We are a flight-research group with our own workshop, and we study fast flight in which a propeller takes over forward thrust from the rotors.
We need a radio-controlled tandem-rotor helicopter with a pusher propeller at the tail.

1. We build ten a year. Our technicians assemble and repair them with hand tools.
2. Bought parts, materials and outside work should stay below €3,500 per aircraft, with no tooling to pay for.
3. It must take the carbon rotor blades that we stock in matched sets of three: 483 mm from bolt to tip, 45 mm chord, 12 mm thick at the root, 3 mm bolt, 80 g each.
4. With the rotors turning it must fit our test cage: at most 1.95 m long and 1.2 m wide.
5. Ready to fly, it weighs no more than 6.5 kg.
6. The rotors run at 1,600 rpm. A flight lasts 0.13 h at a mean draw of 650 W from 22.2 V.
7. It flies on two of our three-cell 5 Ah packs, each 110 x 42 x 36 mm. They are changed without tools.
8. It uses our stock servos: case 40.4 x 20 mm, holes 49.5 x 10 mm, 1 N m at stall, 350 degrees a second.
9. The propeller must go from full forward to full reverse thrust within 0.3 s, for braking in flight.
10. If drive power fails, both rotors must run on freely and the pilot must keep full control. Loss of the radio signal must stop both motors.
11. It works from dry, dusty mown grass. It must take a 3 g landing without permanent set, and the propeller tips must stay at least 80 mm above the ground.

The designer's answer:

### What the stock blades and the cage settle

The blades fix the scale. With the blade bolt 62 mm from the mast, each rotor is 1,090 mm across. Two such discs end to end need 2,180 mm, and the cage allows 1,950. The discs must therefore overlap. Masts 685 mm apart give a swept length of about 1,765 mm.

At 6.5 kg each rotor lifts 32 N. Each blade pulls outward with about 0.7 kN (0.08 kg x 0.30 m x (168 rad/s)²), so the heads are sized by that pull and not by lift. A 3 g landing puts 191 N on the wheels.

### Keeping overlapping blades apart

The rotor planes lie only 8 mm apart, so the blades must pass between each other. Counter-rotating three-blade rotors, set 60 degrees out of phase, keep almost 80 mm between blade edges.

One motor per rotor with electronic phasing would save the drive between the rotors. It loses because nothing holds the phase once power fails. A shaft with bevel gears at both ends would hold it, but bevels need careful shimming and cost more than stock pulleys. I choose two 15 mm toothed belts, which is also where the price aim bites.

Belts don't reverse rotation, so a pair of equal 45-tooth steel gears stands between them. One skipped belt tooth turns a rotor 16.4 degrees and leaves the blades little more than 30 mm apart; a second skip is a strike. For that reason every pulley and both reversing gears are held by shanked cross bolts in reamed holes, not by set screws. A slack belt could still skip, so a keeper stands about 1 mm behind the belt at each pulley, less than the 2.1 mm height of a tooth. A steel sleeve under the gearbox serves both pulleys there, and a spacer between the pylon plates serves the rear mast's. At the front mast it is the rear edge of the motor mount, which covers 6 of the belt's 15 mm and stands 0.5 to 1.5 mm off as the gear mesh is set. The gearbox and the rear pylon slide in slots to tension the belts. Belts also want parallel shafts, so both masts lean forward by the same 6 degrees.

### From 16,000 to 1,600 rpm

At 650 W the motor draws 29 A. A 780 rpm/V motor gives 0.0122 N m per ampere, so 0.36 N m, or 3.6 N m at the mast after a 10:1 reduction. Half of it goes to the rear rotor: 1.8 N m on a 17.5 mm pulley radius is a 103 N belt pull, 174 N at the 50 A peak. I size the shafts for one and a half times the peak, 260 N, to cover pretension.

The reduction is an 8-tooth steel pinion on an 80-tooth acetal gear. Ten teeth on 100 would be kinder to the pinion but make the nose gear 20 mm larger. The tooth load is 90 N, and the root stress about 23 MPa (90 / (10 wide x module 1 x 0.4)). At the 50 A peak they are 153 N and 38 MPa; whether warm acetal bears that for the gear's life must be worked out before release. The pinion's upper end runs in its own bearing, so the motor shaft isn't left to hold the mesh.

The freewheel sits inside the main gear, ahead of the point where the drive splits. Both rotors then run on together, still in phase.

### Heads that carry 0.7 kN per blade

Each steel spindle flaps on the ground 4 mm shoulder of a screw. Half the pull acts 4.25 mm from the middle of the hub's wall, which gives 1.5 N m and about 240 MPa in bending, well within the 1,080 MPa yield of a 12.9 screw. A rubber sleeve damps the flapping. A thrust bearing between two radial ones lets the grip turn under load. Hubs and grips are turned and milled from 6061.

### Six servos, two swashplates

Each swashplate has three servos. Roll tilts both plates alike, yaw tilts them opposite ways, and pitch is a difference in collective. Collective pitch runs from -8 to +10 degrees, with 6 degrees of cyclic each way on top; below about zero collective the servos' travel leaves less, so a stop set in the transmitter keeps the collective above that.

At 16 degrees, the most that both give together, a spinning blade tries to flatten itself with about 0.1 N m (0.08 x 0.045²/12 x 168² x sin 16 x cos 16). On a 27 mm arm that is 3.7 N per pitch rod. A servo gives 83 N at its 12 mm horn, so the stock servo is ample.

### Reversing the propeller

Reversing the motor would mean stopping and restarting a sensorless motor at 9,000 rpm. I reverse the blade pitch instead, from +24 to -15 degrees. The servo horn moves 72 degrees, which takes 0.21 s at its rated speed.

The two blades resist with about 24 N at the pitch slider (0.13 N m each on 11 mm arms). Through the rocker that is 0.15 N m at the servo. A link on each side pulls the slider, so that it doesn't cock on its shaft. Ideal static thrust at 330 W is 26 N, which two flanged bearings take in either direction, through a collar behind them and the coupling in front.

### A narrow frame with a wide middle

The mast bearings are 19 mm across, so pylon and tower are pairs of plates only 26 mm apart. The reversing gears are 47 mm across and the packs 42, so the middle widens to 59.8 mm between two rails. The lower frames step inward by 15 mm to join the two widths.

At ten a year, laser-cut 5052 sheet wins over milled frames: no tooling, and a bent plate is quickly replaced. Flat plates, folded frames and braces share 1.9 mm stock. Blocks are milled from 6061, with flanks tapped in a jig. Small plastic pieces such as the grease case are sintered in PA12.

The legs are 5 mm sheet, bent to a radius of 16 mm. With the centre of mass midway between the masts, the front leg takes up to 71% of a landing, 68 N a side. At the floor screws that is 5.2 N m on a section 19.2 mm wide, which 3 mm sheet would bear at 180 MPa, below the 276 MPa yield of 6061-T6. But nose up, one rear wheel can take all 191 N, 89 mm outside the screws. Those 17 N m would put 3 mm sheet at about 590 MPa; 5 mm sheet sees 212 MPa (17,000 / (19.2 x 5²/6)).

### Power, leads and packs

The two packs in series hold 111 Wh; a flight uses 85. Peaks of 50 and 30 A stay under the 100 A fuse. Servos and receiver run from a separate 6.6 V pack, so control survives a flat or unplugged drive battery.

The packs lie on hook-and-loop tape on the floor. Tape alone could let a pack go in a hard landing, so each also has a strap through the floor. With the straps undone they slide out through the open tail. Servo leads run along pylon, deck and tower in ties, clear of the belts. Most bearings are shielded, and the steel gears have a case that keeps their grease off the belts.

### Order of assembly

Pylon and tower are built flat on their left plates, joined by the rails, and closed round the gearbox. Pulleys and belts follow, and after them the keeper under the gearbox, then motor, lower frames, floor and legs. The propeller cage is built aside and pushed onto the pylon. Controls, heads and wiring come next, and the blades last. For a pusher repair the cage comes off as a unit, once its leads are free and the rear belt is slack, because its screws also hold the rear mast's lower bearing.

### Check against the brief

1. Ten a year, hand tools: met for final assembly and most repairs, which are screwed; bearings, pins and clinch nuts also need a small bench press. Does your workshop have one, or should those pieces come ready pressed?
2. Cost: not costed; quotes to set against the €3,500 are needed first, and must show no charge for the tapping jig. Laser-cut sheet, stock belts and pulleys, and bought blades serve it.
3. Stock blades: met; 12 mm grip opening, 3 mm bolt.
4. Cage: met; 1,765 x 1,090 mm in 1,950 x 1,200.
5. Mass: estimated at between 5.2 and 5.9 kg. Within the limit on paper; to be weighed.
6. Speed, draw and time: to be tested. The energy suffices at 650 W. Ideal hover power is 180 W at 5.2 kg and 255 W at 6.5 kg; blade drag and losses come on top. At 22.2 V the motor's no-load speed is only 8% above what it needs, so rotor speed may sag near the end of a pack. The voltage lost in pack, controller and motor is still to be calculated; if it takes more than that 8%, the motor needs more rpm per volt.
7. Packs: met; tape, straps and plugs part by hand.
8. Servos: met; windows of 41 x 20.6 mm and holes at 49.5 x 10 mm.
9. Reversal: 0.21 s by servo speed; under load to be tested.
10. Power failure: the freewheel and the separate radio supply keep rotors and controls working. Full cyclic takes 18 degrees of servo horn, and 42 degrees of horn give the 18 of collective, so all the cyclic is left from -0.3 degrees of collective upward (-8 + 18 x 18/42). The transmitter therefore always stops the collective at about zero plus what pitch control takes, motor on or off, because it can't tell when drive power fails. Full control then depends on rotor speed; whether the rotors hold their speed there is to be tested; if they don't, the side servos need more travel. The motor cut on lost signal is a setting to be tested.
11. Propeller tips: met standing level, at 125 mm by calculation; not yet shown for a 3 g landing. If it touches down 6 degrees nose up, as it hovers without the pusher, the tips, 277 mm behind the rear axle, come 29 mm lower (277 x sin 6), to about 95 mm: enough for two degrees more, at 5 mm each, and 5 mm of spring; how far legs, floor and tyres give at 3 g has yet to be worked out. Standing 30 mm lower, it would keep only about 65 mm. On such tall struts it stands less steadily, which is to be tried on grass. Landing: the legs hold by calculation, even when one rear wheel takes all 191 N, at 212 MPa; one-sided landings, floor and wheels are to be drop-tested. The rear axle fails under that load, so the 3 g landing is missed as drawn: 191 N at 8.4 mm from the strut puts 1.6 N m on the 2.39 mm root of its M3 thread, about 1,200 MPa against a yield of 1,080. Its 4 mm shank must run on through the strut (255 MPa). Dust: not shown, because of the open bearings named below.

Weak spots that stay open: there is no rotor brake (can your crew wait for the rotors to stop?); bearing shields are the only seals against dust, and the thrust bearings and the propeller grips' radial bearings lack even those. They need seals or covers.

Belt tension stays a flight-safety item. Whether the keepers hold a slack belt at the 174 N of the 50 A peak is to be tested with the blades off and the rear rotor braked, and no aircraft flies before that.

design.py (build123d, millimetres) builds the pieces and their assembly, and ends with product, the parts list, where each made piece names the folder of its shop programs. Its other words: bodies: what moves as one, the first standing still; joins: how the copies of a body hold; joints: a tree, each at 0 in the pose drawn; loops: pins that close a linkage; couples: gears, screws, belts and cables; cables: drawn only; order: each copy with the way it comes from, and how far; show: about six seconds of the product at work; yearly: how many are made in a year; spec: the ratings, loads, sizes and flows of such a product; drives: what moves each axis; balances: it walks, flies, swims or balances. Part 1 of 4:

FILE: design.py
"""Compound tandem-rotor RC helicopter: two intermeshing three-blade rotors, belt-synchronised, and a variable-pitch tail pusher.

The nose points to +y, and the rear hub stands over the origin."""

import math
from contextlib import contextmanager
from functools import cache

from build123d import *


# ---- Rotor axes. Stations (v, w) lie ahead of a hub and up its mast.
ROTOR_R = 545
MAST_LEAN = 6  # both masts, forward
REAR_HUB_Z = 411
MAST_SPACING, FRONT_HUB_DROP = 685, 8
BLADES = 3
BLADE_PITCH, BLADE_DROOP = -8, 1.5
REAR_AZIMUTH, FRONT_AZIMUTH = 1, 179  # the first blade of each rotor, from +x

# ---- Screws
PITCH = {2: 0.4, 2.5: 0.45, 3: 0.5, 4: 0.7}
CORE = {2: 1.6, 2.5: 2.05, 3: 2.5, 4: 3.3}  # tap drills
M3_CLEAR, M3_DEPTH, M3_SHORT = 3.4, 7, 5  # clearance hole; threads for screws 8 and 6 long
CLINCH_HOLE = 4.2  # for an M3 clinch nut
SPACER_THREAD, TAB_SPACER_THREAD, STRUT_THREAD, SPINDLE_THREAD, PUSHER_HUB_THREAD = 8, 9.5, 8, 8.5, 6.3
CROSS_HOLE, FITTED_HOLE = 3.1, 3.03  # for M3 bolts: drilled, and reamed where a plain shank carries torque
PRESS, HARD_PRESS = 0.01, 0.04  # interference on ball bearings, and on the freewheel's cup and the swashplate's ball joint
PIN_PRESS = 0.02  # a hole that holds a pin is reamed so much under size
FLAT, FLAT_L = 0.4, 3.4  # depth and length of a shaft's flat under a set screw
EDGE = 0.3  # edge break and lead-in of turned pieces

# ---- Frame
SHEET, THIN, THICK, LEG_SHEET = 1.9, 1.52, 3.04, 5
NARROW = 13  # half the gap between the plates of pylon and tower
SKIN = NARROW + SHEET
POST, POST_THREAD = 15, 6  # hexagon standoffs between those plates and the rails
WIDE = SKIN + POST  # half the gap between the rails
FLOOR_Z, FLOOR_Y, FLOOR_LIP, KEEL_Z = 80, (50, 664), 15, 89.5
MOTOR_LEADS = (684.5, 125)  # they pass over the front frame's edge, behind the nose strut
STRIP = 11  # width of struts, braces and uprights
PYLON_SPACERS = [(-31, 281), (133, 249), (142, 229), (201, 218), (-47.6, 175.2)]  # the last stands 1 behind the rear belt, and keeps it on the mast's pulley
TOWER_SPACERS = [(593, 243), (611, 249)]
REAR_POSTS, FRONT_POSTS = [(214, 190), (267, 186)], [(432, 190), (508, 190)]
REAR_TABS, FRONT_TABS = [(62, 195), (77, 195)], [(598, 199), (613, 199)]
REAR_KEEL, FRONT_KEEL = [86, 122], [598, 655]
REAR_JOGGLE, FRONT_JOGGLE = (170, 186), (174, 190)  # heights at which the lower frames turn in and up again
BRACE_TOP, BRACE_FOOT = (-48, 187), (66, 106)
UPRIGHT_Y, UPRIGHT_TOP = [202, 366], 178
CAGE_SPACER = (-39, 238)
SPIGOT, SPIGOT_HOLE, TOMMY_HOLE = 1.7, 4.7, 2  # a spacer whose screws come later stands in both plates on spigots; a pin in its cross hole holds it against turning
NOSE_V, NOSE_TOP_W, NOSE_HALF = 36, -98, 42
STAY_POST, STAY_FOOT, STAY_D, STAY_WALL, STAY_GAP = (-13, -80), (243, 186), 5, 0.5, 5
COVER_TOP, COVER_SLOPE, COVER_L, COVER_LIP, COVER_SCREWS, COVER_SCREW_IN = (25, 339), 21, 88, 14.5, (16, 66), 9.5
DECK_Y, DECK_Z, DECK_HALF, DECK_TABS, DECK_SCREW_Z = (215, 422), 208, 24, [(226, 256), (378, 408)], 198

# ---- Landing gear
LEG_Y, LEG_ROOT, LEG_TIP, LEG_DROP, LEG_BENDS, LEG_SCREWS = (65, 450), 26, 14, 15, (33, 77), (30, 14)
STRUT_X, STRUT_D = 91, 9
WHEEL_D, WHEEL_W, AXLE_L, AXLE_THREAD = 44, 16, 17, {"front": 4.2, "rear": 14}
LIFT = 30  # the wheels reach so far below the z = 0 of all these stations, so that the propeller clears the ground in a nose-up landing; the assembled helicopter is raised by as much
AXLE_Z = WHEEL_D / 2 - LIFT

# ---- Masts and their bearings
MAST_D, MAST_TOP = 10, -7
MAST_BORE = 5.6
MAST_BEARING = (10, 19, 5)  # 6800
BLOCK_T, BLOCK_HALF, BLOCK_SCREW, BLOCK_LIP, BLOCK_TAIL = 8, 16, 12, 17, 30
HEAD_BLOCK_W, REAR_BLOCK_W, FOOT_BLOCK_W = -62, -216, -201  # their outer faces
COLLAR = dict(start=0, outside=[(12.5, 0.5), (17, 7)], inside=[(10.02, 7)])  # the boss bears on the inner ring only
COLLAR_SCREW = 3.8

# ---- Transmission
MAIN_MODULE, PINION_TEETH, MAIN_TEETH, PINION_SHIFT, PINION_TIP = 1, 8, 80, 0.5, 10.5  # the pinion's tips are shortened to a land of 0.4
BACKLASH, PINION_BACKLASH, MAIN_BACKLASH = 0.12, 0.1, 0.06  # taken off each tooth
MOTOR_V = MAIN_MODULE * (PINION_TEETH + MAIN_TEETH) / 2
MAIN_GEAR_W, MAIN_GEAR_T, MAIN_GEAR_BORE, MAIN_GEAR_SCREWS, MAIN_GEAR_WINDOWS = -134, 10, 24, 15, (27, 12)
CLUTCH, CLUTCH_SHIM, CLUTCH_FLOAT = (12, 18, 26), (12, 18, 0.5), 0.1  # HFL1226, with a bearing at each end, between the race's boss and a thrust shim
CLUTCH_BOSS, CLUTCH_BOLT, SLEEVE_ENDS = 15, -12, (-8, 18)
RACE_ENDS = (SLEEVE_ENDS[0] - CLUTCH_FLOAT, SLEEVE_ENDS[1] + CLUTCH_FLOAT + CLUTCH_SHIM[2])
CLUTCH_RACE = dict(start=CLUTCH_BOLT - 4, outside=[(CLUTCH_BOSS + 1, RACE_ENDS[0]), (CLUTCH[0], RACE_ENDS[1])], inside=[(10.02, RACE_ENDS[1])], edge=0.2)
GEAR_SLEEVE = dict(start=SLEEVE_ENDS[0], outside=[(MAIN_GEAR_BORE, -6), (36, 0), (MAIN_GEAR_BORE - 0.03, SLEEVE_ENDS[1])], inside=[(CLUTCH[1] - HARD_PRESS, SLEEVE_ENDS[1])])
PINION_W, PINION_FACE = -153, (19, 30)
PINION = dict(start=0, outside=[(14, 10), (6.2, PINION_FACE[0]), (PINION_TIP, PINION_FACE[1]), (6.2, 35), (5, 41)], inside=[(6.02, 8.5)], edge=0.2)
PINION_BEARING, PINION_BLOCK_W, PINION_SCREWS = (5, 11, 5), -110, 6
MOTOR_D, MOTOR_L, MOTOR_CIRCLE, MOUNT_T, MOUNT_SCREWS = 43, 60, 30, 6, (25, NOSE_V)
MOTOR_HOLE = 5  # the mesh is set at the pinion block; the motor floats in these holes and its mount in slots, and both are tightened last, in line with the pinion
MOTOR_FOOT = 0.84  # of an outrunner's diameter
SYNC_MODULE, SYNC_TEETH, SYNC_FACE, SYNC_BOLT, SYNC_WINDOWS = 1, 45, (0.5, 8.5), 12, (15, 8)
SYNC_GEAR = dict(start=0, outside=[(12.5, SYNC_FACE[0]), (SYNC_MODULE * (SYNC_TEETH + 2), SYNC_FACE[1]), (20, 15.5), (12.5, 16)], inside=[(10.02, 16)], edge=0.2)
SYNC_SPACING = SYNC_MODULE * SYNC_TEETH
PILLAR_X, PILLAR_D, PILLAR_L, PILLAR_HOLE, PILLAR_SPIGOT = 19, 8, 16.2, 5, 6  # two pillars dowel the gearbox's blocks together, and leave the gears 0.2 of end float
PILLAR = dict(start=-PILLAR_SPIGOT, outside=[(PILLAR_HOLE - 0.02, 0), (PILLAR_D, PILLAR_L), (PILLAR_HOLE - 0.02, PILLAR_L + PILLAR_SPIGOT)])
GEARBOX_W, GEARBOX_HALF, GEARBOX_SCREW = (-209, -209 + 2 * BLOCK_T + PILLAR_L), 35, 25
GREASE_R, GREASE_WALL = 24.5, 1.2
BELT_PITCH, BELT_W, PULLEY_TEETH = 5, 15, 22  # HTD 5M
PULLEY_HUB, PULLEY_HUB_L, PULLEY_FLATS, PULLEY_FLANGE, PULLEY_FLANGE_T, PULLEY_FACE, PULLEY_BOLT = 20, 8, 19, 38, 1.2, BELT_W + 1.5, 4
PULLEY_L, PULLEY_BELT = PULLEY_HUB_L + 2 * PULLEY_FLANGE_T + PULLEY_FACE, PULLEY_HUB_L + PULLEY_FLANGE_T + PULLEY_FACE / 2  # both from the hub's end
PULLEY_TOP = {"rear": -219, "front": -210.2}  # along the rear mast; the rear belt's pulleys have their hubs up, the front belt's down
PULLEY_BOLT_W = {"rear": PULLEY_TOP["rear"] - PULLEY_BOLT, "front": PULLEY_TOP["front"] - PULLEY_L + PULLEY_BOLT}
BELT_SPAN = (MAST_SPACING - SYNC_SPACING) / 2
GEARBOX_SLIDE, PYLON_SLIDE, MESH_SLIDE = 1, 2, 0.5  # each way in slots: they tension the front belt, then the rear one, and set the pinion's mesh
LAYSHAFT_TOP = -180  # every shaft runs down through the whole of its pulley
KEEPER = dict(start=0, outside=[(5.5, 35.5)], inside=[(3.2, 35.5)], edge=0.2)  # midway between the gearbox's pulleys, 1 from the back of either belt

# ---- Rotor head. Pieces of a blade's root have z along the blade, measured from the mast.
HUB = dict(start=-20, outside=[(17, -10), (43, 10)], inside=[(10.02, MAST_TOP + 0.5)])
HUB_ARM, HUB_ARM_W, HUB_ARM_D, HUB_NECK, HUB_FILLET = 19.5, 16, 20, 9.5, 5
HUB_BOLT_W, HUB_FLATS, HUB_SLIT, HUB_SLIT_TOP = -15.5, 15, 2.4, -10.5  # the head bolt draws the slit boss onto the mast
HUB_CAP = dict(start=0, outside=[(18, 1.5), (18, 2.5, 15)], inside=[(3.2, 2.5)])
HUB_CAP_THREAD = 4.3
SPINDLE_D, SPINDLE_BORE, SPINDLE_FLOOR, FLAP_PIN, FLAP_HOLE = 8, 9, 5, 12, 4.03  # the flapping hinge is the ground shoulder of a 4 mm shoulder screw
DAMPER, DAMPER_BORE, DAMPER_FLOOR = (SPINDLE_D, 12, 4), 11.6, 15  # a rubber sleeve, squeezed by a tenth
GRIP_FLOAT = 0.2  # the end screw seats on the spindle, and doesn't clamp the bearings
GRIP_FACE, GRIP_D, GRIP_BOSS, BLADE_BOLT, GRIP_NOSE = 23.5, 19, 25, 62, 8
ROOT_BEARING, GRIP_THRUST, GRIP_SHIM, GRIP_BEARING, GRIP_SEAT = (6, 10, 3), (6, 12, 4.5), (6, 8, 0.5), (6, 12, 4), 31  # from the hub outward, the grip's lip lying between the first two
GRIP_STACK = GRIP_SEAT + GRIP_THRUST[2] + GRIP_SHIM[2] + GRIP_BEARING[2]
SPINDLE = dict(start=6.5, outside=[(SPINDLE_D, 19.1), (10, 20.3), (7.2, GRIP_FACE), (GRIP_BEARING[0], GRIP_STACK + GRIP_FLOAT)], edge=0.2)  # its flange keeps the damper in
GRIP_END = BLADE_BOLT + GRIP_NOSE + 0.5
GRIP = dict(start=GRIP_FACE, outside=[(GRIP_D, 46), (GRIP_D, 56, GRIP_BOSS), (GRIP_BOSS, GRIP_END)],
            inside=[(ROOT_BEARING[1] - PRESS, GRIP_FACE + ROOT_BEARING[2]), (8.4, GRIP_SEAT), (GRIP_BEARING[1] - PRESS, GRIP_END)])
GRIP_FLAT, GRIP_FLAT_FROM, GRIP_GAP, GRIP_GAP_FROM, GRIP_BOSS_R, GRIP_HEAD = 9, 33, 12, 45, 7, 9.5
ARM_SCREW, PITCH_ARM, ARM_JOGGLE, ARM_BENDS = 7.25, 27, 6, (13, 19)
BLADE_LEAD, BLADE_TRAIL, BLADE_T, BLADE_L = 13, -32, 6, ROTOR_R - BLADE_BOLT
BLADE_ROWS = [  # from the bolt: station, leading edge, trailing edge, thickness, share of the root's blunt section
    (-15.5, 4, -4, 8, 1), (-13, 9, -8, 9.6, 1), (-8, 12, -11, 10, 1), (0, BLADE_LEAD, -13, 10, 1), (10, BLADE_LEAD, -16, 10, 1), (56, BLADE_LEAD, -30.5, 6.5, 0.1),
    (66, BLADE_LEAD, BLADE_TRAIL, BLADE_T, 0), (BLADE_L - 27, BLADE_LEAD, BLADE_TRAIL, BLADE_T, 0), (BLADE_L - 19, 12, BLADE_TRAIL, 5.8, 0), (BLADE_L - 12, 8.5, BLADE_TRAIL, 5.3, 0),
    (BLADE_L - 7, 3.5, BLADE_TRAIL, 4.6, 0), (BLADE_L - 3, -5, BLADE_TRAIL, 3.6, 0), (BLADE_L, -21, BLADE_TRAIL + 1, 2.2, 0)]
BLADE_EDGE, BLADE_PAD = 0.5, 17

# ---- Swashplates and controls
SWASH_W, SWASH_BALLS_W, SWASH_LEAD = -46, -8, 70
SWASH_BALL, SWASH_BALL_BORE, SWASH_BEARING = (10, 19, 6), 10.05, (20, 27, 4)  # the polymer ball is sold with a sliding bore, 10 E10
BOND = 0.03  # play for the retaining compound that holds the swashplate's bearing and the pusher's yoke against push and pull
SWASH_INNER = dict(start=-10, outside=[(SWASH_BEARING[0] - BOND, -6), (22, -5), (26, 3)], inside=[(16.6, -3), (SWASH_BALL[1] - HARD_PRESS, 3)])
SWASH_OUTER = dict(start=-11.5, outside=[(38, -5.5)], inside=[(25, -10), (SWASH_BEARING[1] + BOND, -5.5)])
INNER_R, OUTER_R = SWASH_INNER["outside"][-1][0] / 2, SWASH_OUTER["outside"][0][0] / 2
FOLLOWER_W, FOLLOWER_T, FOLLOWER_D, FOLLOWER_PIVOT, FOLLOWER_ARM, FORK = -24, 7, 19, 12, 11, 3.2
GUIDE_T, GUIDE_TOP, GUIDE_SLOT, GUIDE_SCREWS = 3.4, -20, 5.3, 8.5
GUIDE_SLEEVE = dict(start=0, outside=[(3.2, 15)], inside=[(2.05, 15)], edge=0.1)
GUIDE_ROLLER = dict(start=-4.75, outside=[(5, 6.75)], inside=[(3.3, 6.75)], edge=0.2)  # it floats on the sleeve as the swashplate tilts, and fills the slot at either end of its float
BALL_D, BALL_FOOT, BALL_TOP, LINK_L, LINK_THREAD, RADIUS_LINK = 5, 4, 2.8, 14, 8.5, 18
CRANK_ARM, CRANK_T, CRANK_HUB, CRANK_HUB_D, CRANK_BORE = 16, 4, 7, 10, 6.03
PIVOT_BUSH = dict(start=0, outside=[(5.96, CRANK_HUB + 0.2), (9, CRANK_HUB + 1.2)], inside=[(CROSS_HOLE, CRANK_HUB + 1.2)], edge=0.2)
CRANK_AXLE = dict(start=0, outside=[(5.96, CRANK_HUB + 0.2), (9, 2 * NARROW)])
SPACER = dict(start=0, outside=[(6, 2 * NARROW)])
TAB_SPACER = dict(start=-SPIGOT, outside=[(SPIGOT_HOLE - 0.2, 0), (7, 2 * NARROW), (SPIGOT_HOLE - 0.2, 2 * NARROW + SPIGOT)], edge=0.2)
STAY_STUD = dict(start=0, outside=[(6, POST), (7.5, POST + SHEET + STAY_GAP)], inside=[(3.2, POST + SHEET + STAY_GAP)])
SIDE_CRANK = {"rear": (CRANK_ARM, -182), "front": (-CRANK_ARM, -90)}
CRANK_CLOSE = 37  # the front side pushrods climb, so their cranks' hanging arms are closed up by as much, and stand square to them
ELEVATOR_CRANK = {"rear": (40.5, -165), "front": (-40.5, -98)}
SERVO_L, SERVO_W, SERVO_EARS, SERVO_EAR_T, SERVO_HOLES, SERVO_AXIS, SERVO_UP, SERVO_DOWN = 40.4, 20, 54.5, 2.5, (49.5, 10), 10.1, 10, 26.7  # standard servo
HORN_R, HORN_INNER, HORN_FACE = 12, 7.5, 16.6  # its outer hole works a swashplate, its inner one the pusher
HORN_THROW = 30  # of a swashplate servo, each way from square
COLLECTIVE_THROW, CYCLIC_THROW = 42, 18  # of its horn: 18 degrees of collective, and 6 of cyclic each way on top
CRANK_THROW = math.degrees(math.asin(HORN_R / CRANK_ARM * math.sin(math.radians(HORN_THROW))))
HORN_LEAN = {  # each horn is set so that equal angles lift all three swashplate balls alike
    "rear": {"left": -6, "right": -6, "elevator": -2}, "front": {"left": 30, "right": 30, "elevator": 11}}
SERVOS = {  # y and z of the output, the way along y to the case's long end, the way along z of the horn
    "rear": {"left": (170, 203, 1, -1), "right": (108, 207, 1, -1), "elevator": (88, 238, 1, -1)},
    "front": {"left": (563, 185.5, -1, -1), "right": (563, 161, -1, 1), "elevator": (563, 210, -1, 1)}}
ROD = {"Pitch rod": 30, "Rear swash rod": 118, "Rear elevator rod": 101, "Front swash rod": 26, "Front elevator rod": 34,
       "Rear left pushrod": 159, "Rear right pushrod": 97, "Rear elevator pushrod": 50, "Front left pushrod": 93, "Front right pushrod": 105, "Front elevator pushrod": 52, "Pusher pushrod": 37}

# ---- Pusher. Stations (s, t) lie ahead of its hub and above its shaft.
PUSHER_HUB_AT, PUSHER_RISE, PUSHER_AZIMUTH, PUSHER_R = (-212, 236), 3, 14, 141
BULKHEAD_T, FRONT_BULKHEAD, REAR_BULKHEAD, CAGE_TOP, BULKHEAD_FOOT, BULKHEAD_SCREWS = 6, 145, 58, 18.5, -22, (12.5, -16.5)
BULKHEAD_HOLE, BULKHEAD_HOLES = 4, (10.5, -11.5)
PUSHER_NOSE = dict(start=-17, outside=[(15, -15), (15, -4.5, 26), (26, 0), (53.5, BULKHEAD_T)], inside=[(11 - PRESS, BULKHEAD_T)])
STRIP_W, STRIP_SCREWS, STRIP_HOLES = 19, 4.5, (5, 15, 11.5)
PUSHER_MOTOR_D, PUSHER_MOTOR_L, PUSHER_MOTOR_CIRCLE = 35, 48, 25
PUSHER_SHAFT, PUSHER_FLATS, PUSHER_BEARING = (-5.5, 73), [(35.1, 39.1), (67.5, 71.5)], (5, 11, 5)
COUPLING_D, COUPLING_L, COUPLING_HUB, COUPLING_SHIM = 16, 21, 7, (5, 6.6, 1)  # an Oldham coupling takes up the offset between the two bulkheads
COUPLING_SCREWS = (COUPLING_HUB / 2, COUPLING_L - COUPLING_HUB / 2)
PUSHER_COLLAR = dict(start=0, outside=[(6.6, 0.5), (12, 5.3)], inside=[(5.02, 5.3)], edge=0.2)
SLIDER_S, SLIDER_BEARING, SLIDER_LIP, YOKE_T, YOKE_D, YOKE_BORE = 26, (8, 12, 3.5), 0.75, 5, 13, 8 + BOND
SLIDER_SLEEVE = dict(start=-10.5, outside=[(8, 3), (9.2, 4)], inside=[(5.03, 4)], edge=0.2)
SLIDER_RING = dict(start=-4.75, outside=[(20, 3)], inside=[(SLIDER_BEARING[1] - PRESS, -0.5 - SLIDER_LIP), (10.6, -0.5), (SLIDER_BEARING[1] - PRESS, 3)])  # a bearing each side of its lip
SLIDER_SPACER = dict(start=0, outside=[(9.2, SLIDER_LIP)], inside=[(8.1, SLIDER_LIP)], edge=0.1)
PUSHER_RADIAL, PUSHER_THRUST, PUSHER_SHIMS, PUSHER_SEAT = (5, 10, 3), (5, 10, 4), ((8, 9.95, 0.5), (5, 6.6, 0.5)), 6  # the thrust bearing lies between two radial ones
PUSHER_STACK = PUSHER_SEAT + 2 * PUSHER_RADIAL[2] + PUSHER_THRUST[2] + sum(shim[2] for shim in PUSHER_SHIMS)
PUSHER_HUB = dict(start=-PUSHER_STACK - GRIP_FLOAT, outside=[(5, -PUSHER_SEAT), (6.2, -4.5), (11, 4.5), (6.2, PUSHER_SEAT), (5, PUSHER_STACK + GRIP_FLOAT)], edge=0.2)
PUSHER_ARM, PUSHER_BOLT, PUSHER_GRIP_D, PUSHER_GAP, PUSHER_GAP_FROM, PUSHER_FLAT = 11, 30, 13, 5, 21, 6.25
PUSHER_GRIP = dict(start=BALL_FOOT, outside=[(28.4, 8.5), (PUSHER_GRIP_D, 32), (PUSHER_GRIP_D, 35, 12.2)], inside=[(PUSHER_GRIP_D + 1, 5), (8.4, PUSHER_SEAT), (PUSHER_RADIAL[1] - PRESS, 35)], edge=0.2)
SHOE_W, SHOE_L = 7, 10  # a shoe fills the bore's arch under each prong, so that the bolt squeezes the blade
PUSHER_BLADE_L = PUSHER_R - PUSHER_BOLT
PUSHER_BLADE_ROWS = [(-7, 3, -3, 3.8, 1), (-5, 6, -5.5, 4.2, 1), (0, 8, -7.5, 4.2, 1), (6, 8, -10, 4.2, 1), (11, 8, -14, 3.5, 0.4), (14, 8, -20, 2.8, 0), (PUSHER_BLADE_L - 21, 8, -20, 2.8, 0),
                     (PUSHER_BLADE_L - 14, 6.5, -20, 2.7, 0), (PUSHER_BLADE_L - 9, 2.5, -20, 2.5, 0), (PUSHER_BLADE_L - 4, -5, -20, 2.1, 0), (PUSHER_BLADE_L, -15, -20, 1.6, 0)]
PUSHER_BLADE_EDGE, PUSHER_BLADE_PAD = 0.4, 11
ROCKER_AT, ROCKER_UP, ROCKER_DOWN = (51, -20), 20, 24
ROCKER_SHAFT_D, ROCKER_BORE, ROCKER_FLANGE = 3.98, 4, 0.6  # it runs in both cage plates, and a second arm pulls the slider from the right
ROCKER_BUSH = dict(start=-3.4, outside=[(6, 0), (8, ROCKER_FLANGE)], inside=[(4.03, ROCKER_FLANGE)], edge=0.15)
ROCKER_X = SKIN + SHEET + ROCKER_FLANGE + 0.1
PUSHER_SERVO = (101, -34, -1, -1)
GROMMET_AT, GROMMET_HOLE, GROMMET_LIP = (128, -21), 9, 1.5  # the servo's lead leaves through the right cage plate
GROMMET = dict(start=-GROMMET_LIP, outside=[(11, 0), (GROMMET_HOLE, SHEET), (11, SHEET + GROMMET_LIP)], inside=[(6, SHEET + GROMMET_LIP)], edge=0.4)
DRAG_LINK = ROCKER_AT[0] - SLIDER_S
PUSHER_PITCH, PUSHER_TRAVEL = 12, (-24, 48)
SLIDER_SHIFT = PUSHER_ARM * math.sin(math.radians(PUSHER_PITCH))
ROCKER_THROW, PUSHER_THROW = (math.degrees(math.asin(-SLIDER_SHIFT / ROCKER_UP * ratio)) for ratio in (1, ROCKER_DOWN / HORN_INNER))
LINK_PIN = dict(start=-0.7, outside=[(5, -0.1), (2.98, 2.3), (2.52, 6.3)], edge=0.25)

# ---- Electrics. Boxes are width, length and height.
PAD = 1.5  # foam or hook-and-loop tape under each unit
PACK, PACK_Y = (42, 110, 36), {"Grey pack": 140, "Yellow pack": 275}
RADIO_PACK, RADIO_PACK_Y = (52, 58, 36), 405
STRAP_W, STRAP_T, STRAP_H = 20, 1.5, THIN + PAD + PACK[2]  # hook-and-loop straps through the floor, round both flight packs and the radio pack
MAIN_ESC, MAIN_ESC_AT, ESC_BOARD, ESC_TIES, THERMAL_PAD = (17, 70, 32), (422, 159), 13.1, (418.3, 447.7), 0.5  # its heat plate is tied down on the rail, which cools it
PUSHER_ESC, PUSHER_ESC_ON_BRACE = (20, 42, 8), 78
GYRO, GYRO_Y, RECEIVER, RECEIVER_Y, WRAP = (28, 28, 16), {"yaw": 234, "roll": 290, "pitch": 326}, (30, 46, 14), 392, 2.5
MIXER, MIXER_AT, MIXER_WALL, MIXER_SCREWS, BOARD_T = (72, 36), (478, 166), 2, (64, 20), 1.6  # the board
SOCKETS, SOCKET_PITCH, SOCKET_ROW, SOCKET_T, SERVO_PLUG = 12, 4, 11.5, 2.5, (2.6, 7.8, 14)  # 2.54 mm servo connectors
SUPPLY_AT, SUPPLY_SOCKET, SUPPLY_PLUG, SUPPLY_NOSE, SUPPLY_PITCH = (29.5, 13.5), (10.2, 5.2, 10.7), 8, 6, 5  # XT30
ISOLATOR, ISOLATOR_Z = (21, 44, 10), 107  # XT90, across the yellow pack's nose
FUSE, FUSE_AT = (12, 44, 8), (173, 108)  # on the grey pack's left side, in the link between the packs
TIE_W, TIE_T, TIE_HOLE, TIE_ROOM = 2.5, 1, 3.2, 5.9  # nylon ties that hold the leads to the frame, and the room in one for plate and leads
LEAD_TIE, MOTOR_TIE = 8, 14.8  # the width of plate that each goes round
PYLON_TIES, DECK_TIES, MOTOR_TIES = [(30, 201.1), (148, 189)], (274, 346), [(508, 150.3), (660, 122.5)]


# ==== Places
def at(origin, z=(0, 0, 1), x=None):
    return Location(Plane(origin, x_dir=x, z_dir=z))


def spot(place, x=0, y=0, z=0):
    return (place * Pos(x, y, z)).position


def way(place, x=0, y=0, z=0):
    return spot(place, x, y, z) - place.position


REAR = Location((0, 0, REAR_HUB_Z), (-MAST_LEAN, 0, 0))
FRONT = REAR * Pos(0, MAST_SPACING, -FRONT_HUB_DROP)
HUBS = {"rear": REAR, "front": FRONT}
GEARBOX = REAR * Pos(0, MAST_SPACING / 2)
CAGE = Location((0, *PUSHER_HUB_AT), (-PUSHER_RISE, 0, 0))
COVER = Location((0, *COVER_TOP), (COVER_SLOPE, 0, 0))
MOUNT_W = PINION_W - MOTOR_L


def side(place, v, w):
    """A station as y and z, the coordinates in which the frame's plates are drawn."""
    return tuple(spot(place, 0, v, w))[1:]


def block_screws(place, w, half=BLOCK_SCREW, v=0):
    return [side(place, v + k * half, w) for k in (-1, 1)]


HEAD_SCREWS = {end: block_screws(hub, HEAD_BLOCK_W - BLOCK_T / 2) for end, hub in HUBS.items()}
REAR_BLOCK_SCREWS = block_screws(REAR, REAR_BLOCK_W + BLOCK_T / 2)
FOOT_SCREWS = block_screws(FRONT, FOOT_BLOCK_W + BLOCK_T / 2)
PINION_BLOCK_SCREWS = block_screws(FRONT, PINION_BLOCK_W - BLOCK_T / 2, PINION_SCREWS, MOTOR_V)
GEARBOX_SCREWS = block_screws(GEARBOX, GEARBOX_W[0] + BLOCK_T / 2, GEARBOX_SCREW) + block_screws(GEARBOX, GEARBOX_W[1] - BLOCK_T / 2, GEARBOX_SCREW)
MOTOR_SCREWS = [side(FRONT, v, MOUNT_W - MOUNT_T / 2) for v in MOUNT_SCREWS]
COVER_HOLES = [side(COVER, -COVER_SCREW_IN, -s) for s in COVER_SCREWS]
DECK_SCREWS = [(y, DECK_SCREW_Z) for a, b in DECK_TABS for y in (a + 6, b - 6)]
STAY_TOP = side(FRONT, *STAY_POST)
TAB_SPACERS = {"rear": [*REAR_TABS, BRACE_TOP, CAGE_SPACER], "front": [*FRONT_TABS, side(FRONT, NOSE_V, NOSE_TOP_W)]}
CAGE_SCREWS = [side(CAGE, s + BULKHEAD_T / 2, t) for s in (FRONT_BULKHEAD, REAR_BULKHEAD) for t in BULKHEAD_SCREWS]


# ==== Features
ON = (Align.CENTER, Align.CENTER, Align.MIN)
UNDER = (Align.CENTER, Align.CENTER, Align.MAX)


def profile(start, steps, edge, inside=False):
    """(r, z) along turned steps (diameter, to z), or cones (diameter, to z, diameter there), with a break on each edge that stands out."""
    points = []
    for k, (d, to, *cone) in enumerate(steps):
        low, r0, r1 = steps[k - 1][1] if k else start, d / 2, (cone or [d])[0] / 2
        before = (steps[k - 1][2:] or steps[k - 1])[0] / 2 if k else None
        after = steps[k + 1][0] / 2 if k + 1 < len(steps) else None
        if inside:
            breaks = [edge * (k == 0), edge * (after is None and edge > 0)]
        else:
            breaks = [edge * (not cone and (other is None or r - other > edge)) for r, other in ((r0, before), (r1, after))]
        out = 1 if inside else -1
        points += [(r0 + out * breaks[0], low), (r0, low + breaks[0]), (r1, to - breaks[1]), (r1 + out * breaks[1], to)]
    return [p for k, p in enumerate(points) if not k or math.dist(p, points[k - 1]) > 1e-6]


def section(start, outside, inside=(), edge=EDGE):
    """The outer and the inner profile of a turned piece. Inner steps that stop short leave a flat floor."""
    end = outside[-1][1]
    if not inside:
        return profile(start, outside, edge), [(0, start), (0, end)]
    if inside[-1][1] < end:
        return profile(start, outside, edge), profile(start, [*inside, (0, end)], edge, True)[:-2] + [(0, end)]
    return profile(start, outside, edge), profile(start, inside, edge, True)


def turned(**sizes):
    outer, inner = section(**sizes)
    with BuildSketch(Plane.XZ) as half:
        Polygon(*outer, *inner[::-1], align=None)
    revolve(half.sketch, Axis.Z)


def drilled(d, depth, *places):
    with Locations(*places):
        Cylinder(d / 2, depth, align=UNDER, mode=Mode.SUBTRACT)


def tapped(d, depth, *places):
    """Blind threads, with the tap drill two pitches deeper."""
    drilled(d, depth, *places)
    drilled(CORE[d], depth + 2 * PITCH[d], *places)
    with Locations(*[p * Pos(0, 0, -depth - 2 * PITCH[d]) for p in places]):
        Cone(0, CORE[d] / 2, CORE[d] / 2 / math.tan(math.radians(59)), align=UNDER, mode=Mode.SUBTRACT)


def radial(r, z, *angles):
    """Places on a cylinder, with their z pointing outward."""
    return [Rot(0, 0, a) * at((r, 0, z), (1, 0, 0), (0, 0, 1)) for a in angles]


def flats(d, angle, *spans):
    for low, high in spans:
        with Locations(Rot(0, 0, angle) * Pos(d / 2 - FLAT, 0, low)):
            Box(d, d, high - low, align=(Align.MIN, Align.CENTER, Align.MIN), mode=Mode.SUBTRACT)


def spanner_flats(across, low, high):
    """Two flats across x, for a bolt's head and its nut."""
    with Locations(*[Rot(0, 0, a) * Pos(across / 2, 0, low) for a in (0, 180)]):
        Box(across, across, high - low, align=(Align.MIN, Align.CENTER, Align.MIN), mode=Mode.SUBTRACT)


def flanks(half, z, *stations):
    """Places on both side faces of a block."""
    return [at((s * half, v, z), (s, 0, 0)) for s in (-1, 1) for v in stations]


def outline(corners, r, mode=Mode.ADD):
    with BuildSketch(mode=Mode.PRIVATE) as shape:
        Polygon(*(corners if Face(Wire.make_polygon(corners)).normal_at().Z > 0 else corners[::-1]), align=None)
        fillet(shape.vertices(), r)
    add(shape.sketch, mode=mode)


def holes(d, points):
    with Locations(*points):
        Circle(d / 2, mode=Mode.SUBTRACT)


def slots(slide, points):
    """For M3 screws that can be set along the helicopter."""
    with Locations(*points):
        SlotCenterToCenter(2 * slide, M3_CLEAR, mode=Mode.SUBTRACT)


def lever(d0, d1, *tips):
    """Arms that taper from a hub at the origin to round tips."""
    Circle(d0 / 2)
    for x, y in tips:
        a, lean = math.atan2(y, x), math.acos((d0 - d1) / 2 / math.hypot(x, y))
        root, tip = ([(u + d / 2 * math.cos(a + k * lean), v + d / 2 * math.sin(a + k * lean)) for k in (-1, 1)] for d, u, v in ((d0, 0, 0), (d1, x, y)))
        Polygon(root[0], tip[0], tip[1], root[1], align=None)
        with Locations((x, y)):
            Circle(d1 / 2)


class Fold:
    """A sheet folded about lines along x, so that its underside runs through the corners (y, z); the first leg lies flat."""

    def __init__(self, t, corners, radius=None):
        self.t, self.radius = t, radius or t
        self.k = 0.38 if self.radius <= t else 0.43
        legs = list(zip(corners, corners[1:]))
        slopes = [math.atan2(b[1] - a[1], b[0] - a[0]) for a, b in legs]
        self.starts, self.bends = [corners[0][0]], []
        for leg, before, after in zip(legs, slopes, slopes[1:]):
            angle = (after - before + math.pi) % (2 * math.pi) - math.pi
            setback = (self.radius + t * (angle > 0)) * math.tan(abs(angle) / 2)
            allowance = abs(angle) * (self.radius + self.k * t)
            begin = self.starts[-1] + math.dist(*leg) - setback
            self.bends.append((begin, begin + allowance, math.degrees(angle)))
            self.starts.append(begin + allowance - setback)
        self.end = self.starts[-1] + math.dist(*legs[-1])

    def places(self):
        """For each leg, what takes the blank to where that leg lies."""
        found = [Location()]
        for begin, end, angle in self.bends:
            centre = self.t + self.radius if angle > 0 else -self.radius
            found.append(found[-1] * Pos(0, begin, centre) * Rot(angle, 0, 0) * Pos(0, -end, -centre))
        return found

    def form(self, blank):
        edges = [-2000, *(y for bend in self.bends for y in bend[:2]), 2000]
        flat, solids = [Solid.extrude(face, (0, 0, self.t)) for face in blank.faces()][0], []
        for k, place in enumerate(self.places()):
            leg = flat.intersect(Solid.make_box(4000, edges[2 * k + 1] - edges[2 * k], 20, Plane((-2000, edges[2 * k], -10))))
            solids += [place * s for s in leg.solids()]
            if k < len(self.bends):
                begin, _, angle = self.bends[k]
                hinge = Axis((0, begin, self.t + self.radius if angle > 0 else -self.radius), (math.copysign(1, angle), 0, 0))
                solids += [place * Solid.revolve(f, abs(angle), hinge) for s in leg.solids() for f in s.faces() if abs(f.bounding_box().min.Y - begin) < 1e-4]
        add(solids[0].fuse(*solids[1:]))


def gear_outline(module, teeth, shift, backlash, tip):
    """Involute teeth of 20 degrees, one of them centred on +x."""
    pitch, alpha = module * teeth / 2, math.radians(20)
    base, tip, root = pitch * math.cos(alpha), tip / 2 if tip else pitch + module * (1 + shift), pitch - module * (1.25 - shift)
    half = (math.pi / 2 + 2 * shift * math.tan(alpha) - backlash / module) / teeth + math.tan(alpha) - alpha
    radii = [max(base, root) + (tip - max(base, root)) * f for f in (0, 0.4, 1)]
    flank = [(r, half - math.tan(a) + a) for r in radii for a in [math.acos(base / r)]]
    edges = []
    for k in range(teeth):
        def point(r, a):
            return r * math.cos(2 * math.pi * k / teeth + a), r * math.sin(2 * math.pi * k / teeth + a)
        foot = flank[0][1]
        edges += [Edge.make_three_point_arc(*[point(r, s * a) for r, a in flank]) for s in (-1, 1)]
        edges += [Edge.make_three_point_arc(*[point(tip, s * flank[-1][1]) for s in (-1, 0, 1)]),
                  Edge.make_three_point_arc(point(root, foot), point(root, math.pi / teeth), point(root, 2 * math.pi / teeth - foot))]
        edges += [Edge.make_line(point(root, s * foot), point(base, s * foot)) for s in (-1, 1) if base > root]
    face = Face(Wire(edges))
    return face if face.normal_at().Z > 0 else -face


def cut_teeth(module, teeth, face, shift=0.0, backlash=BACKLASH, tip=None):
    with BuildSketch(Plane.XY.offset(face[0])) as gaps:
        Circle(module * (teeth + 6) / 2)
        add(gear_outline(module, teeth, shift, backlash, tip), mode=Mode.SUBTRACT)
    extrude(gaps.sketch, amount=face[1] - face[0], mode=Mode.SUBTRACT)


def aerofoil(x, lead, trail, thick, blunt, edge):
    """A symmetric NACA section across x, blended into the blunt oval of a blade's root, with a land at each edge."""
    def half(c):
        naca = 10 * (0.2969 * math.sqrt(c) - 0.126 * c - 0.3516 * c ** 2 + 0.2843 * c ** 3 - 0.1036 * c ** 4)
        return edge / 2 + (thick - edge) / 2 * ((1 - blunt) * naca + blunt * math.sqrt(max(1 - (2 * c - 1) ** 4, 0)))
    chord = [(1 - math.cos(math.pi * k / 12)) / 2 for k in range(13)]
    skins = [[Vector(x, lead + (trail - lead) * c, s * half(c)) for c in chord] for s in (1, -1)]
    upper, lower = (Edge.make_spline(skin, parameters=list(range(13))) for skin in (skins[0], skins[1][::-1]))
    return Wire([upper, Edge.make_line(skins[0][-1], skins[1][-1]), lower, Edge.make_line(skins[1][0], skins[0][0])])


# ==== Frame. Side plates are drawn in the helicopter's y and z.
def servo_middle(y, z, long_end, _):
    return y + long_end * (SERVO_L / 2 - SERVO_AXIS), z


def servo_windows(servos):
    with Locations(*[servo_middle(*s) for s in servos]):
        RectangleRounded(SERVO_L + 0.6, SERVO_W + 0.6, 0.5, mode=Mode.SUBTRACT)


def servo_screws(servo):
    y, z = servo_middle(*servo)
    return [(y + a * SERVO_HOLES[0] / 2, z + b * SERVO_HOLES[1] / 2) for a in (-1, 1) for b in (-1, 1)]


def control_holes(end):
    """Servo windows, crank pivots, and the openings through which the elevator's horn and ball screws are reached."""
    hub, (v, w), (y, z, _, horn) = HUBS[end], ELEVATOR_CRANK[end], SERVOS[end]["elevator"]
    servo_windows(SERVOS[end].values())
    holes(2.9, [p for s in SERVOS[end].values() for p in servo_screws(s)])
    ahead = math.copysign(1, v)
    holes(7, [side(Pos(0, y, z) * Rot(HORN_LEAN[end]["elevator"] - ahead * horn * HORN_THROW, 0, 0), 0, horn * HORN_R)])
    holes(4.5, [side(hub * Pos(0, v, w) * Rot(ahead * CRANK_THROW, 0, 0), *tip) for tip in ((-ahead * CRANK_ARM, 0), (0, -CRANK_ARM))])
    holes(M3_CLEAR, [side(hub, v, w), side(hub, *SIDE_CRANK[end]), *HEAD_SCREWS[end]])


@cache
def make_pylon_plate():
    with BuildPart() as plate:
        with BuildSketch():
            outline([side(REAR, -19, HEAD_BLOCK_W), side(COVER, 0, 8), side(COVER, 0, -90), (138, 255), (149, 223), (206, 223), (214, 200), (273.5, 200), (273.5, 178), (150, 185), (10, 186),
                     side(REAR, 20, REAR_BLOCK_W - 3), side(REAR, -14, REAR_BLOCK_W - 3), (-43, 181), (-43, 170), (-54, 170), (-53, 205), (-44, 255)], 3)
            holes(28, [(7, 266)])
            holes(13, [(-22, 260)])
            outline([(12, 206), (46, 204), (46, 219), (12, 219)], 5, Mode.SUBTRACT)
            outline([(-24, 289), (-12, 289), (-9, 332), (-18, 332)], 4, Mode.SUBTRACT)
            outline([(0, 289), (18, 289), (10, 318), (1, 318)], 4, Mode.SUBTRACT)
            outline([(226, 184), (257, 184), (257, 194), (226, 194)], 4, Mode.SUBTRACT)
            control_holes("rear")
            holes(M3_CLEAR, [*PYLON_SPACERS, *REAR_POSTS, *REAR_BLOCK_SCREWS, *COVER_HOLES])
            holes(SPIGOT_HOLE, TAB_SPACERS["rear"])
            holes(TIE_HOLE, [(y, z + way_up * (LEAD_TIE + TIE_T) / 2) for (y, z), way_up in zip(PYLON_TIES, (-1, 1))])
        extrude(amount=SHEET)
    return plate.part


@cache
def make_tower_plate():
    sill = MAIN_GEAR_W + MAIN_GEAR_T + 3
    with BuildPart() as plate:
        with BuildSketch():
            outline([(424, 182), (424, 200), (512, 200), (524, 227), (584, 227), (586, 249), (612, 257), side(FRONT, -30, HEAD_BLOCK_W), side(FRONT, 17, HEAD_BLOCK_W), side(FRONT, 56, -106),
                     side(FRONT, 56, sill), side(FRONT, -45, sill), (620, 188), (590, 180), (586, 146), (521, 146), (514, 178)], 3)
            outline([(444, 186), (496, 185), (496, 194), (444, 194)], 3.5, Mode.SUBTRACT)
            control_holes("front")
            holes(M3_CLEAR, [*TOWER_SPACERS, *FRONT_POSTS, STAY_TOP])
            holes(SPIGOT_HOLE, TAB_SPACERS["front"])
            slots(MESH_SLIDE, PINION_BLOCK_SCREWS)
        extrude(amount=SHEET)
    return plate.part


@cache
def make_rail():
    with BuildPart() as rail:
        with BuildSketch():
            outline([(196, 171), (196, 190), (207, 190), (211, 200), (222, 204), (414, 204), (428, 197), (520, 197), (520, 143), (384, 143), (376, 162), (282, 162), (270, 171)], 3)
            holes(9, [(y, 184) for y in (232, 254, 310, 332, 381, 400)])
            with Locations(*[(y, 182) for y in (420, 446, 468, 490)]):
                SlotOverall(11, 5, mode=Mode.SUBTRACT)
            outline([(461, 153), (494, 153), (494, 173), (461, 173)], 3, Mode.SUBTRACT)
            holes(11, [(508, 163)])
            holes(M3_CLEAR, [STAY_FOOT, *FRONT_POSTS, *DECK_SCREWS, *[(y, UPRIGHT_TOP) for y in UPRIGHT_Y]])
            slots(PYLON_SLIDE, REAR_POSTS)
            slots(GEARBOX_SLIDE, GEARBOX_SCREWS)
        extrude(amount=SHEET)
    return rail.part


def joggle(heights, hand):
    """A lower frame turns in from the floor's width to the narrow plates."""
    return Fold(SHEET, [(FLOOR_Z, 0), (heights[0], 0), (heights[1], -hand * POST), (heights[1] + 16, -hand * POST)])


def rear_frame_blank(hand):
    fold = joggle(REAR_JOGGLE, hand)
    rise = fold.starts[2] - REAR_JOGGLE[1]
    with BuildSketch() as blank:
        outline([(55, FLOOR_Z + 1), (130, FLOOR_Z + 1), (130, 97), (84, 145), (84, fold.end), (55, fold.end)], 3)
        holes(15, [(92, 112)])
        holes(M3_CLEAR, [*[(y, KEEL_Z) for y in REAR_KEEL], BRACE_FOOT, *[(y, z + rise) for y, z in REAR_TABS]])
    return blank.sketch, fold


def front_frame_blank(hand):
    fold = joggle(FRONT_JOGGLE, hand)
    rise = fold.starts[2] - FRONT_JOGGLE[1]
    with BuildSketch() as blank:
        outline([(588, FLOOR_Z + 1), (664, FLOOR_Z + 1), (664, 91), (698, 95), (700, 118), (679, 119), (678, 141), (640, 143), (620, 156), (620, fold.end), (591, fold.end),
                 (591, 160), (606, 125), (588, 98)], 3)
        holes(24, [(637, 108)])
        holes(M3_CLEAR, [*[(y, KEEL_Z) for y in FRONT_KEEL], *FOOT_SCREWS, *[(y, z + rise) for y, z in FRONT_TABS]])
        slots(MESH_SLIDE, MOTOR_SCREWS)
        if hand < 0:
            with Locations(MOTOR_TIES[1]), GridLocations(0, MOTOR_TIE + TIE_T, 1, 2):
                Circle(TIE_HOLE / 2, mode=Mode.SUBTRACT)
    return blank.sketch, fold


def folded(blank, fold):
    with BuildPart() as piece:
        fold.form(blank)
    return piece.part


@cache
def make_rear_frame_right():
    return folded(*rear_frame_blank(1))


@cache
def make_rear_frame_left():
    return folded(*rear_frame_blank(-1))


@cache
def make_front_frame_right():
    return folded(*front_frame_blank(1))


@cache
def make_front_frame_left():
    return folded(*front_frame_blank(-1))


def strip_blank(fold):
    """A strip with a round end and a screw hole at each end of its fold."""
    with BuildSketch() as blank:
        SlotCenterPoint((0, fold.end / 2), (0, fold.end), STRIP)
        holes(M3_CLEAR, [(0, 0), (0, fold.end)])
    return blank.sketch, fold


def nose_strut_blank():
    length, out, foot = NOSE_TOP_W - MOUNT_W + MOUNT_T / 2, NOSE_HALF - SKIN, POST + SHEET
    return strip_blank(Fold(SHEET, [(0, 0), (9, 0), (36, out), (length - 24, out), (length - 9, foot), (length, foot)]))


def brace_blank():
    return strip_blank(Fold(SHEET, [(0, 0), (8, 0), (36, POST + SHEET), (math.dist(BRACE_TOP, BRACE_FOOT), POST + SHEET)]))


@cache
def make_nose_strut():
    return folded(*nose_strut_blank())


@cache
def make_brace():
    return folded(*brace_blank())


@cache
def make_upright():
    return bar(UPRIGHT_TOP - KEEL_Z, STRIP, SHEET, M3_CLEAR)


def channel(width, lip):
    """A U of thin sheet, from the edge of one lip to the edge of the other, and the blank's y of the web's middle."""
    fold = Fold(THIN, [(0, 0), (lip, 0), (lip, width), (0, width)])
    return fold, fold.end / 2


def floor_blank():
    fold, middle = channel(2 * WIDE, FLOOR_LIP)
    down = FLOOR_Z + FLOOR_LIP - KEEL_Z
    with BuildSketch() as blank:
        outline([(FLOOR_Y[0], 0), (FLOOR_Y[1], 0), (FLOOR_Y[1], fold.end), (FLOOR_Y[0], fold.end)], 3)
        for y in (490, 530, 570):
            outline([(y, middle - 19), (y + 28, middle - 19), (y + 48, middle + 19), (y + 20, middle + 19)], 3, Mode.SUBTRACT)
        holes(32, [(y, middle) for y in (354, 640)])
        for y in PACK_Y.values():
            with Locations((y, middle)), GridLocations(0, PACK[0] + STRAP_T, 1, 2):
                SlotOverall(STRAP_W + 4, STRAP_T + 1, mode=Mode.SUBTRACT)
        with Locations((RADIO_PACK_Y, middle)), GridLocations(RADIO_PACK[1] + STRAP_T, 0, 2, 1):
            SlotOverall(STRAP_W + 4, STRAP_T + 1, rotation=90, mode=Mode.SUBTRACT)
        for y in LEG_Y:
            with Locations((y, middle)), GridLocations(LEG_SCREWS[1], LEG_SCREWS[0], 2, 2):
                Circle(M3_CLEAR / 2, mode=Mode.SUBTRACT)
        holes(M3_CLEAR, [(y, v) for y in (*UPRIGHT_Y, *FRONT_KEEL) for v in (down, fold.end - down)])
        slots(PYLON_SLIDE, [(y, v) for y in REAR_KEEL for v in (down, fold.end - down)])
    return blank.sketch, fold


def deck_blank():
    fold, middle = channel(2 * WIDE, DECK_Z - DECK_SCREW_Z + 5)
    with BuildSketch() as blank:
        outline([(DECK_Y[0], middle - DECK_HALF), (DECK_Y[1], middle - DECK_HALF), (DECK_Y[1], middle + DECK_HALF), (DECK_Y[0], middle + DECK_HALF)], 4)
        for a, b in DECK_TABS:
            outline([(a, 0), (b, 0), (b, fold.end), (a, fold.end)], 3)
        holes(18, [(265, middle), (357, middle)])
        holes(TIE_HOLE, [(y, middle + s * (DECK_HALF - LEAD_TIE - TIE_T / 2)) for y in DECK_TIES for s in (-1, 1)])
        holes(CLINCH_HOLE, [(y, v) for y, _ in DECK_SCREWS for v in (5, fold.end - 5)])
    return blank.sketch, fold


def pylon_cover_blank():
    fold, middle = channel(2 * NARROW, COVER_LIP)
    with BuildSketch() as blank:
        outline([(0, 0), (COVER_L, 0), (COVER_L, fold.end), (0, fold.end)], 2)
        with Locations((COVER_L / 2, middle)), GridLocations(21, 0, 4, 1):
            Circle(5, mode=Mode.SUBTRACT)
        holes(CLINCH_HOLE, [(s, v) for s in COVER_SCREWS for v in (COVER_LIP - COVER_SCREW_IN, fold.end - COVER_LIP + COVER_SCREW_IN)])
    return blank.sketch, fold


def leg_blank():
    knee, ankle = LEG_BENDS
    fold = Fold(LEG_SHEET, [(-STRUT_X, 0), (-ankle, 0), (-knee, LEG_DROP), (knee, LEG_DROP), (ankle, 0), (STRUT_X, 0)], radius=16)
    middle, half = (fold.end - STRUT_X) / 2, (fold.end + STRUT_X) / 2
    wide, narrow = middle - fold.bends[1][0] + 1, middle - fold.bends[0][1] - 1
    with BuildSketch() as blank:
        with Locations((0, middle)):
            SlotCenterToCenter(2 * half, LEG_TIP, rotation=90)
            flank = [(LEG_TIP / 2, -narrow), (LEG_ROOT / 2, -wide), (LEG_ROOT / 2, wide), (LEG_TIP / 2, narrow)]
            Polygon(*flank, *[(-x, -y) for x, y in flank], align=None)
            with GridLocations(LEG_SCREWS[1], LEG_SCREWS[0], 2, 2):
                Circle(M3_CLEAR / 2, mode=Mode.SUBTRACT)
        holes(4.5, [(0, middle - half), (0, middle + half)])
    return blank.sketch, fold


@cache
def make_floor():
    return folded(*floor_blank())


@cache
def make_deck():
    return folded(*deck_blank())


@cache
def make_pylon_cover():
    return folded(*pylon_cover_blank())


@cache
def make_leg():
    return folded(*leg_blank())


STRUT_L = FLOOR_Z - LEG_SHEET - LEG_DROP - AXLE_Z
STRUT = dict(start=-5, outside=[(STRUT_D, 5), (7.5, STRUT_L - 4), (11, STRUT_L)])


@cache
def make_strut():
    with BuildPart() as strut:
        turned(**STRUT)
        tapped(4, STRUT_THREAD, Pos(0, 0, STRUT_L))
        drilled(3, STRUT_D, *radial(STRUT_D / 2, 0, 0))
    return strut.part


def tapped_both_ends(sizes, depth=SPACER_THREAD, tommy=False):
    low, high = sizes["start"], sizes["outside"][-1][1]
    with BuildPart() as piece:
        turned(**sizes)
        tapped(3, depth, Pos(0, 0, high), Pos(0, 0, low) * Rot(180, 0, 0))
        if tommy:
            drilled(TOMMY_HOLE, 8, *radial(4, (low + high) / 2, 0))
    return piece.part


def plain(sizes):
    with BuildPart() as piece:
        turned(**sizes)
    return piece.part


@cache
def make_spacer():
    return tapped_both_ends(SPACER, tommy=True)


@cache
def make_tab_spacer():
    return tapped_both_ends(TAB_SPACER, TAB_SPACER_THREAD, True)


@cache
def make_stay_stud():
    return plain(STAY_STUD)


STAY_L = round(math.dist(STAY_FOOT, STAY_TOP), 1)
STAY_END, STAY_FLAT = 5, 11

@cache
def make_stay_tube():
    """Its ends are pressed flat, and it braces the tower."""
    width, taper = math.pi * (STAY_D - STAY_WALL) / 2 + STAY_WALL, 1.2 * STAY_D
    with BuildPart() as tube:
        with BuildSketch(Plane.XY.offset(STAY_FLAT - STAY_END + taper)):
            Circle(STAY_D / 2)
            Circle(STAY_D / 2 - STAY_WALL, mode=Mode.SUBTRACT)
        extrude(amount=STAY_L - 2 * (STAY_FLAT - STAY_END + taper))
        for end in (at((0, 0, -STAY_END), x=(1, 0, 0)), at((0, 0, STAY_L + STAY_END), (0, 0, -1), (1, 0, 0))):
            with BuildSketch(Plane(end)):
                SlotOverall(width, 2 * STAY_WALL, rotation=90)
            extrude(amount=STAY_FLAT)
            for wall, mode in ((0, Mode.ADD), (STAY_WALL - 0.01, Mode.SUBTRACT)):
                with BuildSketch(Plane(end).offset(STAY_FLAT)):
                    SlotOverall(width - 2 * wall, 2 * (STAY_WALL - wall), rotation=90)
                with BuildSketch(Plane(end).offset(STAY_FLAT + taper)):
                    SlotOverall(STAY_D - 2 * wall + 0.01, STAY_D - 2 * wall, rotation=90)
                loft(ruled=True, mode=mode)
        drilled(3.2, 4, *[at((2, 0, z), (1, 0, 0)) for z in (0, STAY_L)])
    return tube.part


# ==== Bearing blocks. The lip is at z = 0, and the bearing goes in from above.
def seats(sizes, lip, *points):
    drilled(sizes[1] - PRESS, sizes[2], *[Pos(x, y, BLOCK_T) for x, y in points])
    drilled(lip, BLOCK_T, *[Pos(x, y, BLOCK_T) for x, y in points])
    with Locations(*[(x, y, BLOCK_T) for x, y in points]):
        Cone((sizes[1] - PRESS) / 2, sizes[1] / 2 + EDGE, EDGE, align=UNDER, mode=Mode.SUBTRACT)


@cache
def make_head_block():
    """The upper mast bearing. Its tail carries the swash guide, and the notch passes the front elevator rod."""
    with BuildPart() as block:
        with BuildSketch():
            outline([(-NARROW, -BLOCK_TAIL), (NARROW, -BLOCK_TAIL), (NARROW, BLOCK_HALF), (-NARROW, BLOCK_HALF)], 1)
            with Locations((0, -BLOCK_TAIL)):
                SlotOverall(24, 10, rotation=90, mode=Mode.SUBTRACT)
        extrude(amount=BLOCK_T)
        seats(MAST_BEARING, BLOCK_LIP, (0, 0))
        tapped(3, M3_DEPTH, *flanks(NARROW, BLOCK_T / 2, -BLOCK_SCREW, BLOCK_SCREW), *[at((s * GUIDE_SCREWS, -BLOCK_TAIL, BLOCK_T / 2), (0, -1, 0)) for s in (-1, 1)])
    return block.part


def bearing_block(half_x, half_y, screws, bearing, lip, shafts=(0,), windows=()):
    with BuildPart() as block:
        with BuildSketch():
            RectangleRounded(2 * half_x, 2 * half_y, 1)
            for x, y, d in windows:
                holes(d, [(x, y)])
        extrude(amount=BLOCK_T)
        seats(bearing, lip, *[(0, v) for v in shafts])
        tapped(3, M3_DEPTH, *flanks(half_x, BLOCK_T / 2, -screws, screws))
    return block.part


@cache
def make_mast_block():
    return bearing_block(NARROW, BLOCK_HALF, BLOCK_SCREW, MAST_BEARING, BLOCK_LIP)


@cache
def make_foot_block():
    return bearing_block(WIDE, BLOCK_HALF, BLOCK_SCREW, MAST_BEARING, BLOCK_LIP, windows=[(s * 20, 0, 14) for s in (-1, 1)])


@cache
def make_pinion_block():
    return bearing_block(NARROW, 10, PINION_SCREWS, PINION_BEARING, 9)


@cache
def make_gearbox_block():
    """The thread in the middle of its outer face holds the belt keeper under the lower block."""
    with BuildPart() as block:
        add(bearing_block(WIDE, GEARBOX_HALF, GEARBOX_SCREW, MAST_BEARING, BLOCK_LIP, (-SYNC_SPACING / 2, SYNC_SPACING / 2), [(s * PILLAR_X, 0, PILLAR_HOLE) for s in (-1, 1)]))
        tapped(3, M3_SHORT, at((0, 0, 0), (0, 0, -1)))
    return block.part


@cache
def make_gearbox_pillar():
    return tapped_both_ends(PILLAR)


@cache
def make_belt_keeper():
    return plain(KEEPER)


@cache
def make_grease_case():
    """A wall round both gears, with an eye on each pillar, and a floor where it overhangs the lower block."""
    with BuildPart() as case:
        with BuildSketch(Plane.XY.offset(-GREASE_WALL)):
            SlotCenterToCenter(SYNC_SPACING, 2 * (GREASE_R + GREASE_WALL), rotation=90)
            Rectangle(2 * WIDE, 2 * GEARBOX_HALF + 0.6, mode=Mode.SUBTRACT)
        extrude(amount=GREASE_WALL)
        with BuildSketch():
            SlotCenterToCenter(SYNC_SPACING, 2 * (GREASE_R + GREASE_WALL), rotation=90)
            SlotCenterToCenter(SYNC_SPACING, 2 * GREASE_R, rotation=90, mode=Mode.SUBTRACT)
            with GridLocations(2 * PILLAR_X, 0, 2, 1):
                Circle(PILLAR_D / 2 + 1.4)
            with GridLocations(2 * GREASE_R - 2, 0, 2, 1):
                Rectangle(3, 4)
            holes(PILLAR_D + 0.4, [(s * PILLAR_X, 0) for s in (-1, 1)])
        extrude(amount=PILLAR_L - 0.2)
    return case.part


def four_holes(circle):
    return [p.position for p in PolarLocations(circle / 2, 4, 45).local_locations]


@cache
def make_motor_mount():
    """Its rear edge stands 1 from the back of the front belt, and keeps it on the mast's pulley."""
    with BuildPart() as mount:
        with BuildSketch():
            outline([(-WIDE, -24.3), (WIDE, -24.3), (WIDE, -2), (12, 20), (-12, 20), (-WIDE, -2)], 3)
            holes(12, [(0, 0)])
            holes(MOTOR_HOLE, four_holes(MOTOR_CIRCLE))
        extrude(amount=-MOUNT_T)
        tapped(3, M3_DEPTH, *flanks(WIDE, -MOUNT_T / 2, *[v - MOTOR_V for v in MOUNT_SCREWS]))
    return mount.part


# ==== Transmission
HANDS = {"rear": 1, "front": -1}  # anticlockwise from above, or clockwise
GEAR_COLLAR_W = MAIN_GEAR_W + RACE_ENDS[1] + COLLAR["outside"][-1][1]
MAST_FLATS = {end: [(w - FLAT_L / 2, w + FLAT_L / 2) for w in (FOLLOWER_W, HEAD_BLOCK_W - BLOCK_T - COLLAR_SCREW, *lower)]  # under the set screws of follower and collars
              for end, lower in (("rear", [REAR_BLOCK_W + BLOCK_T + COLLAR_SCREW]), ("front", [GEAR_COLLAR_W - COLLAR_SCREW, FOOT_BLOCK_W + BLOCK_T + COLLAR_SCREW]))}


def shaft(low, high, crossings, seats=(), angle=0):
    """The flats face +x, and the cross holes lie at the angle to them."""
    with BuildPart() as piece:
        turned(start=low, outside=[(MAST_D, high)], inside=[(MAST_BORE, high)])
        drilled(FITTED_HOLE, MAST_D, *[p for w in crossings for p in radial(MAST_D / 2, w, angle)])
        flats(MAST_D, 0, *seats)
    return piece.part


@cache
def make_rear_mast():
    """The follower's flat and the head bolt's hole clock the swashplate's lead."""
    return shaft(PULLEY_TOP["rear"] - PULLEY_L, MAST_TOP, (HUB_BOLT_W, PULLEY_BOLT_W["rear"]), MAST_FLATS["rear"], -SWASH_LEAD)
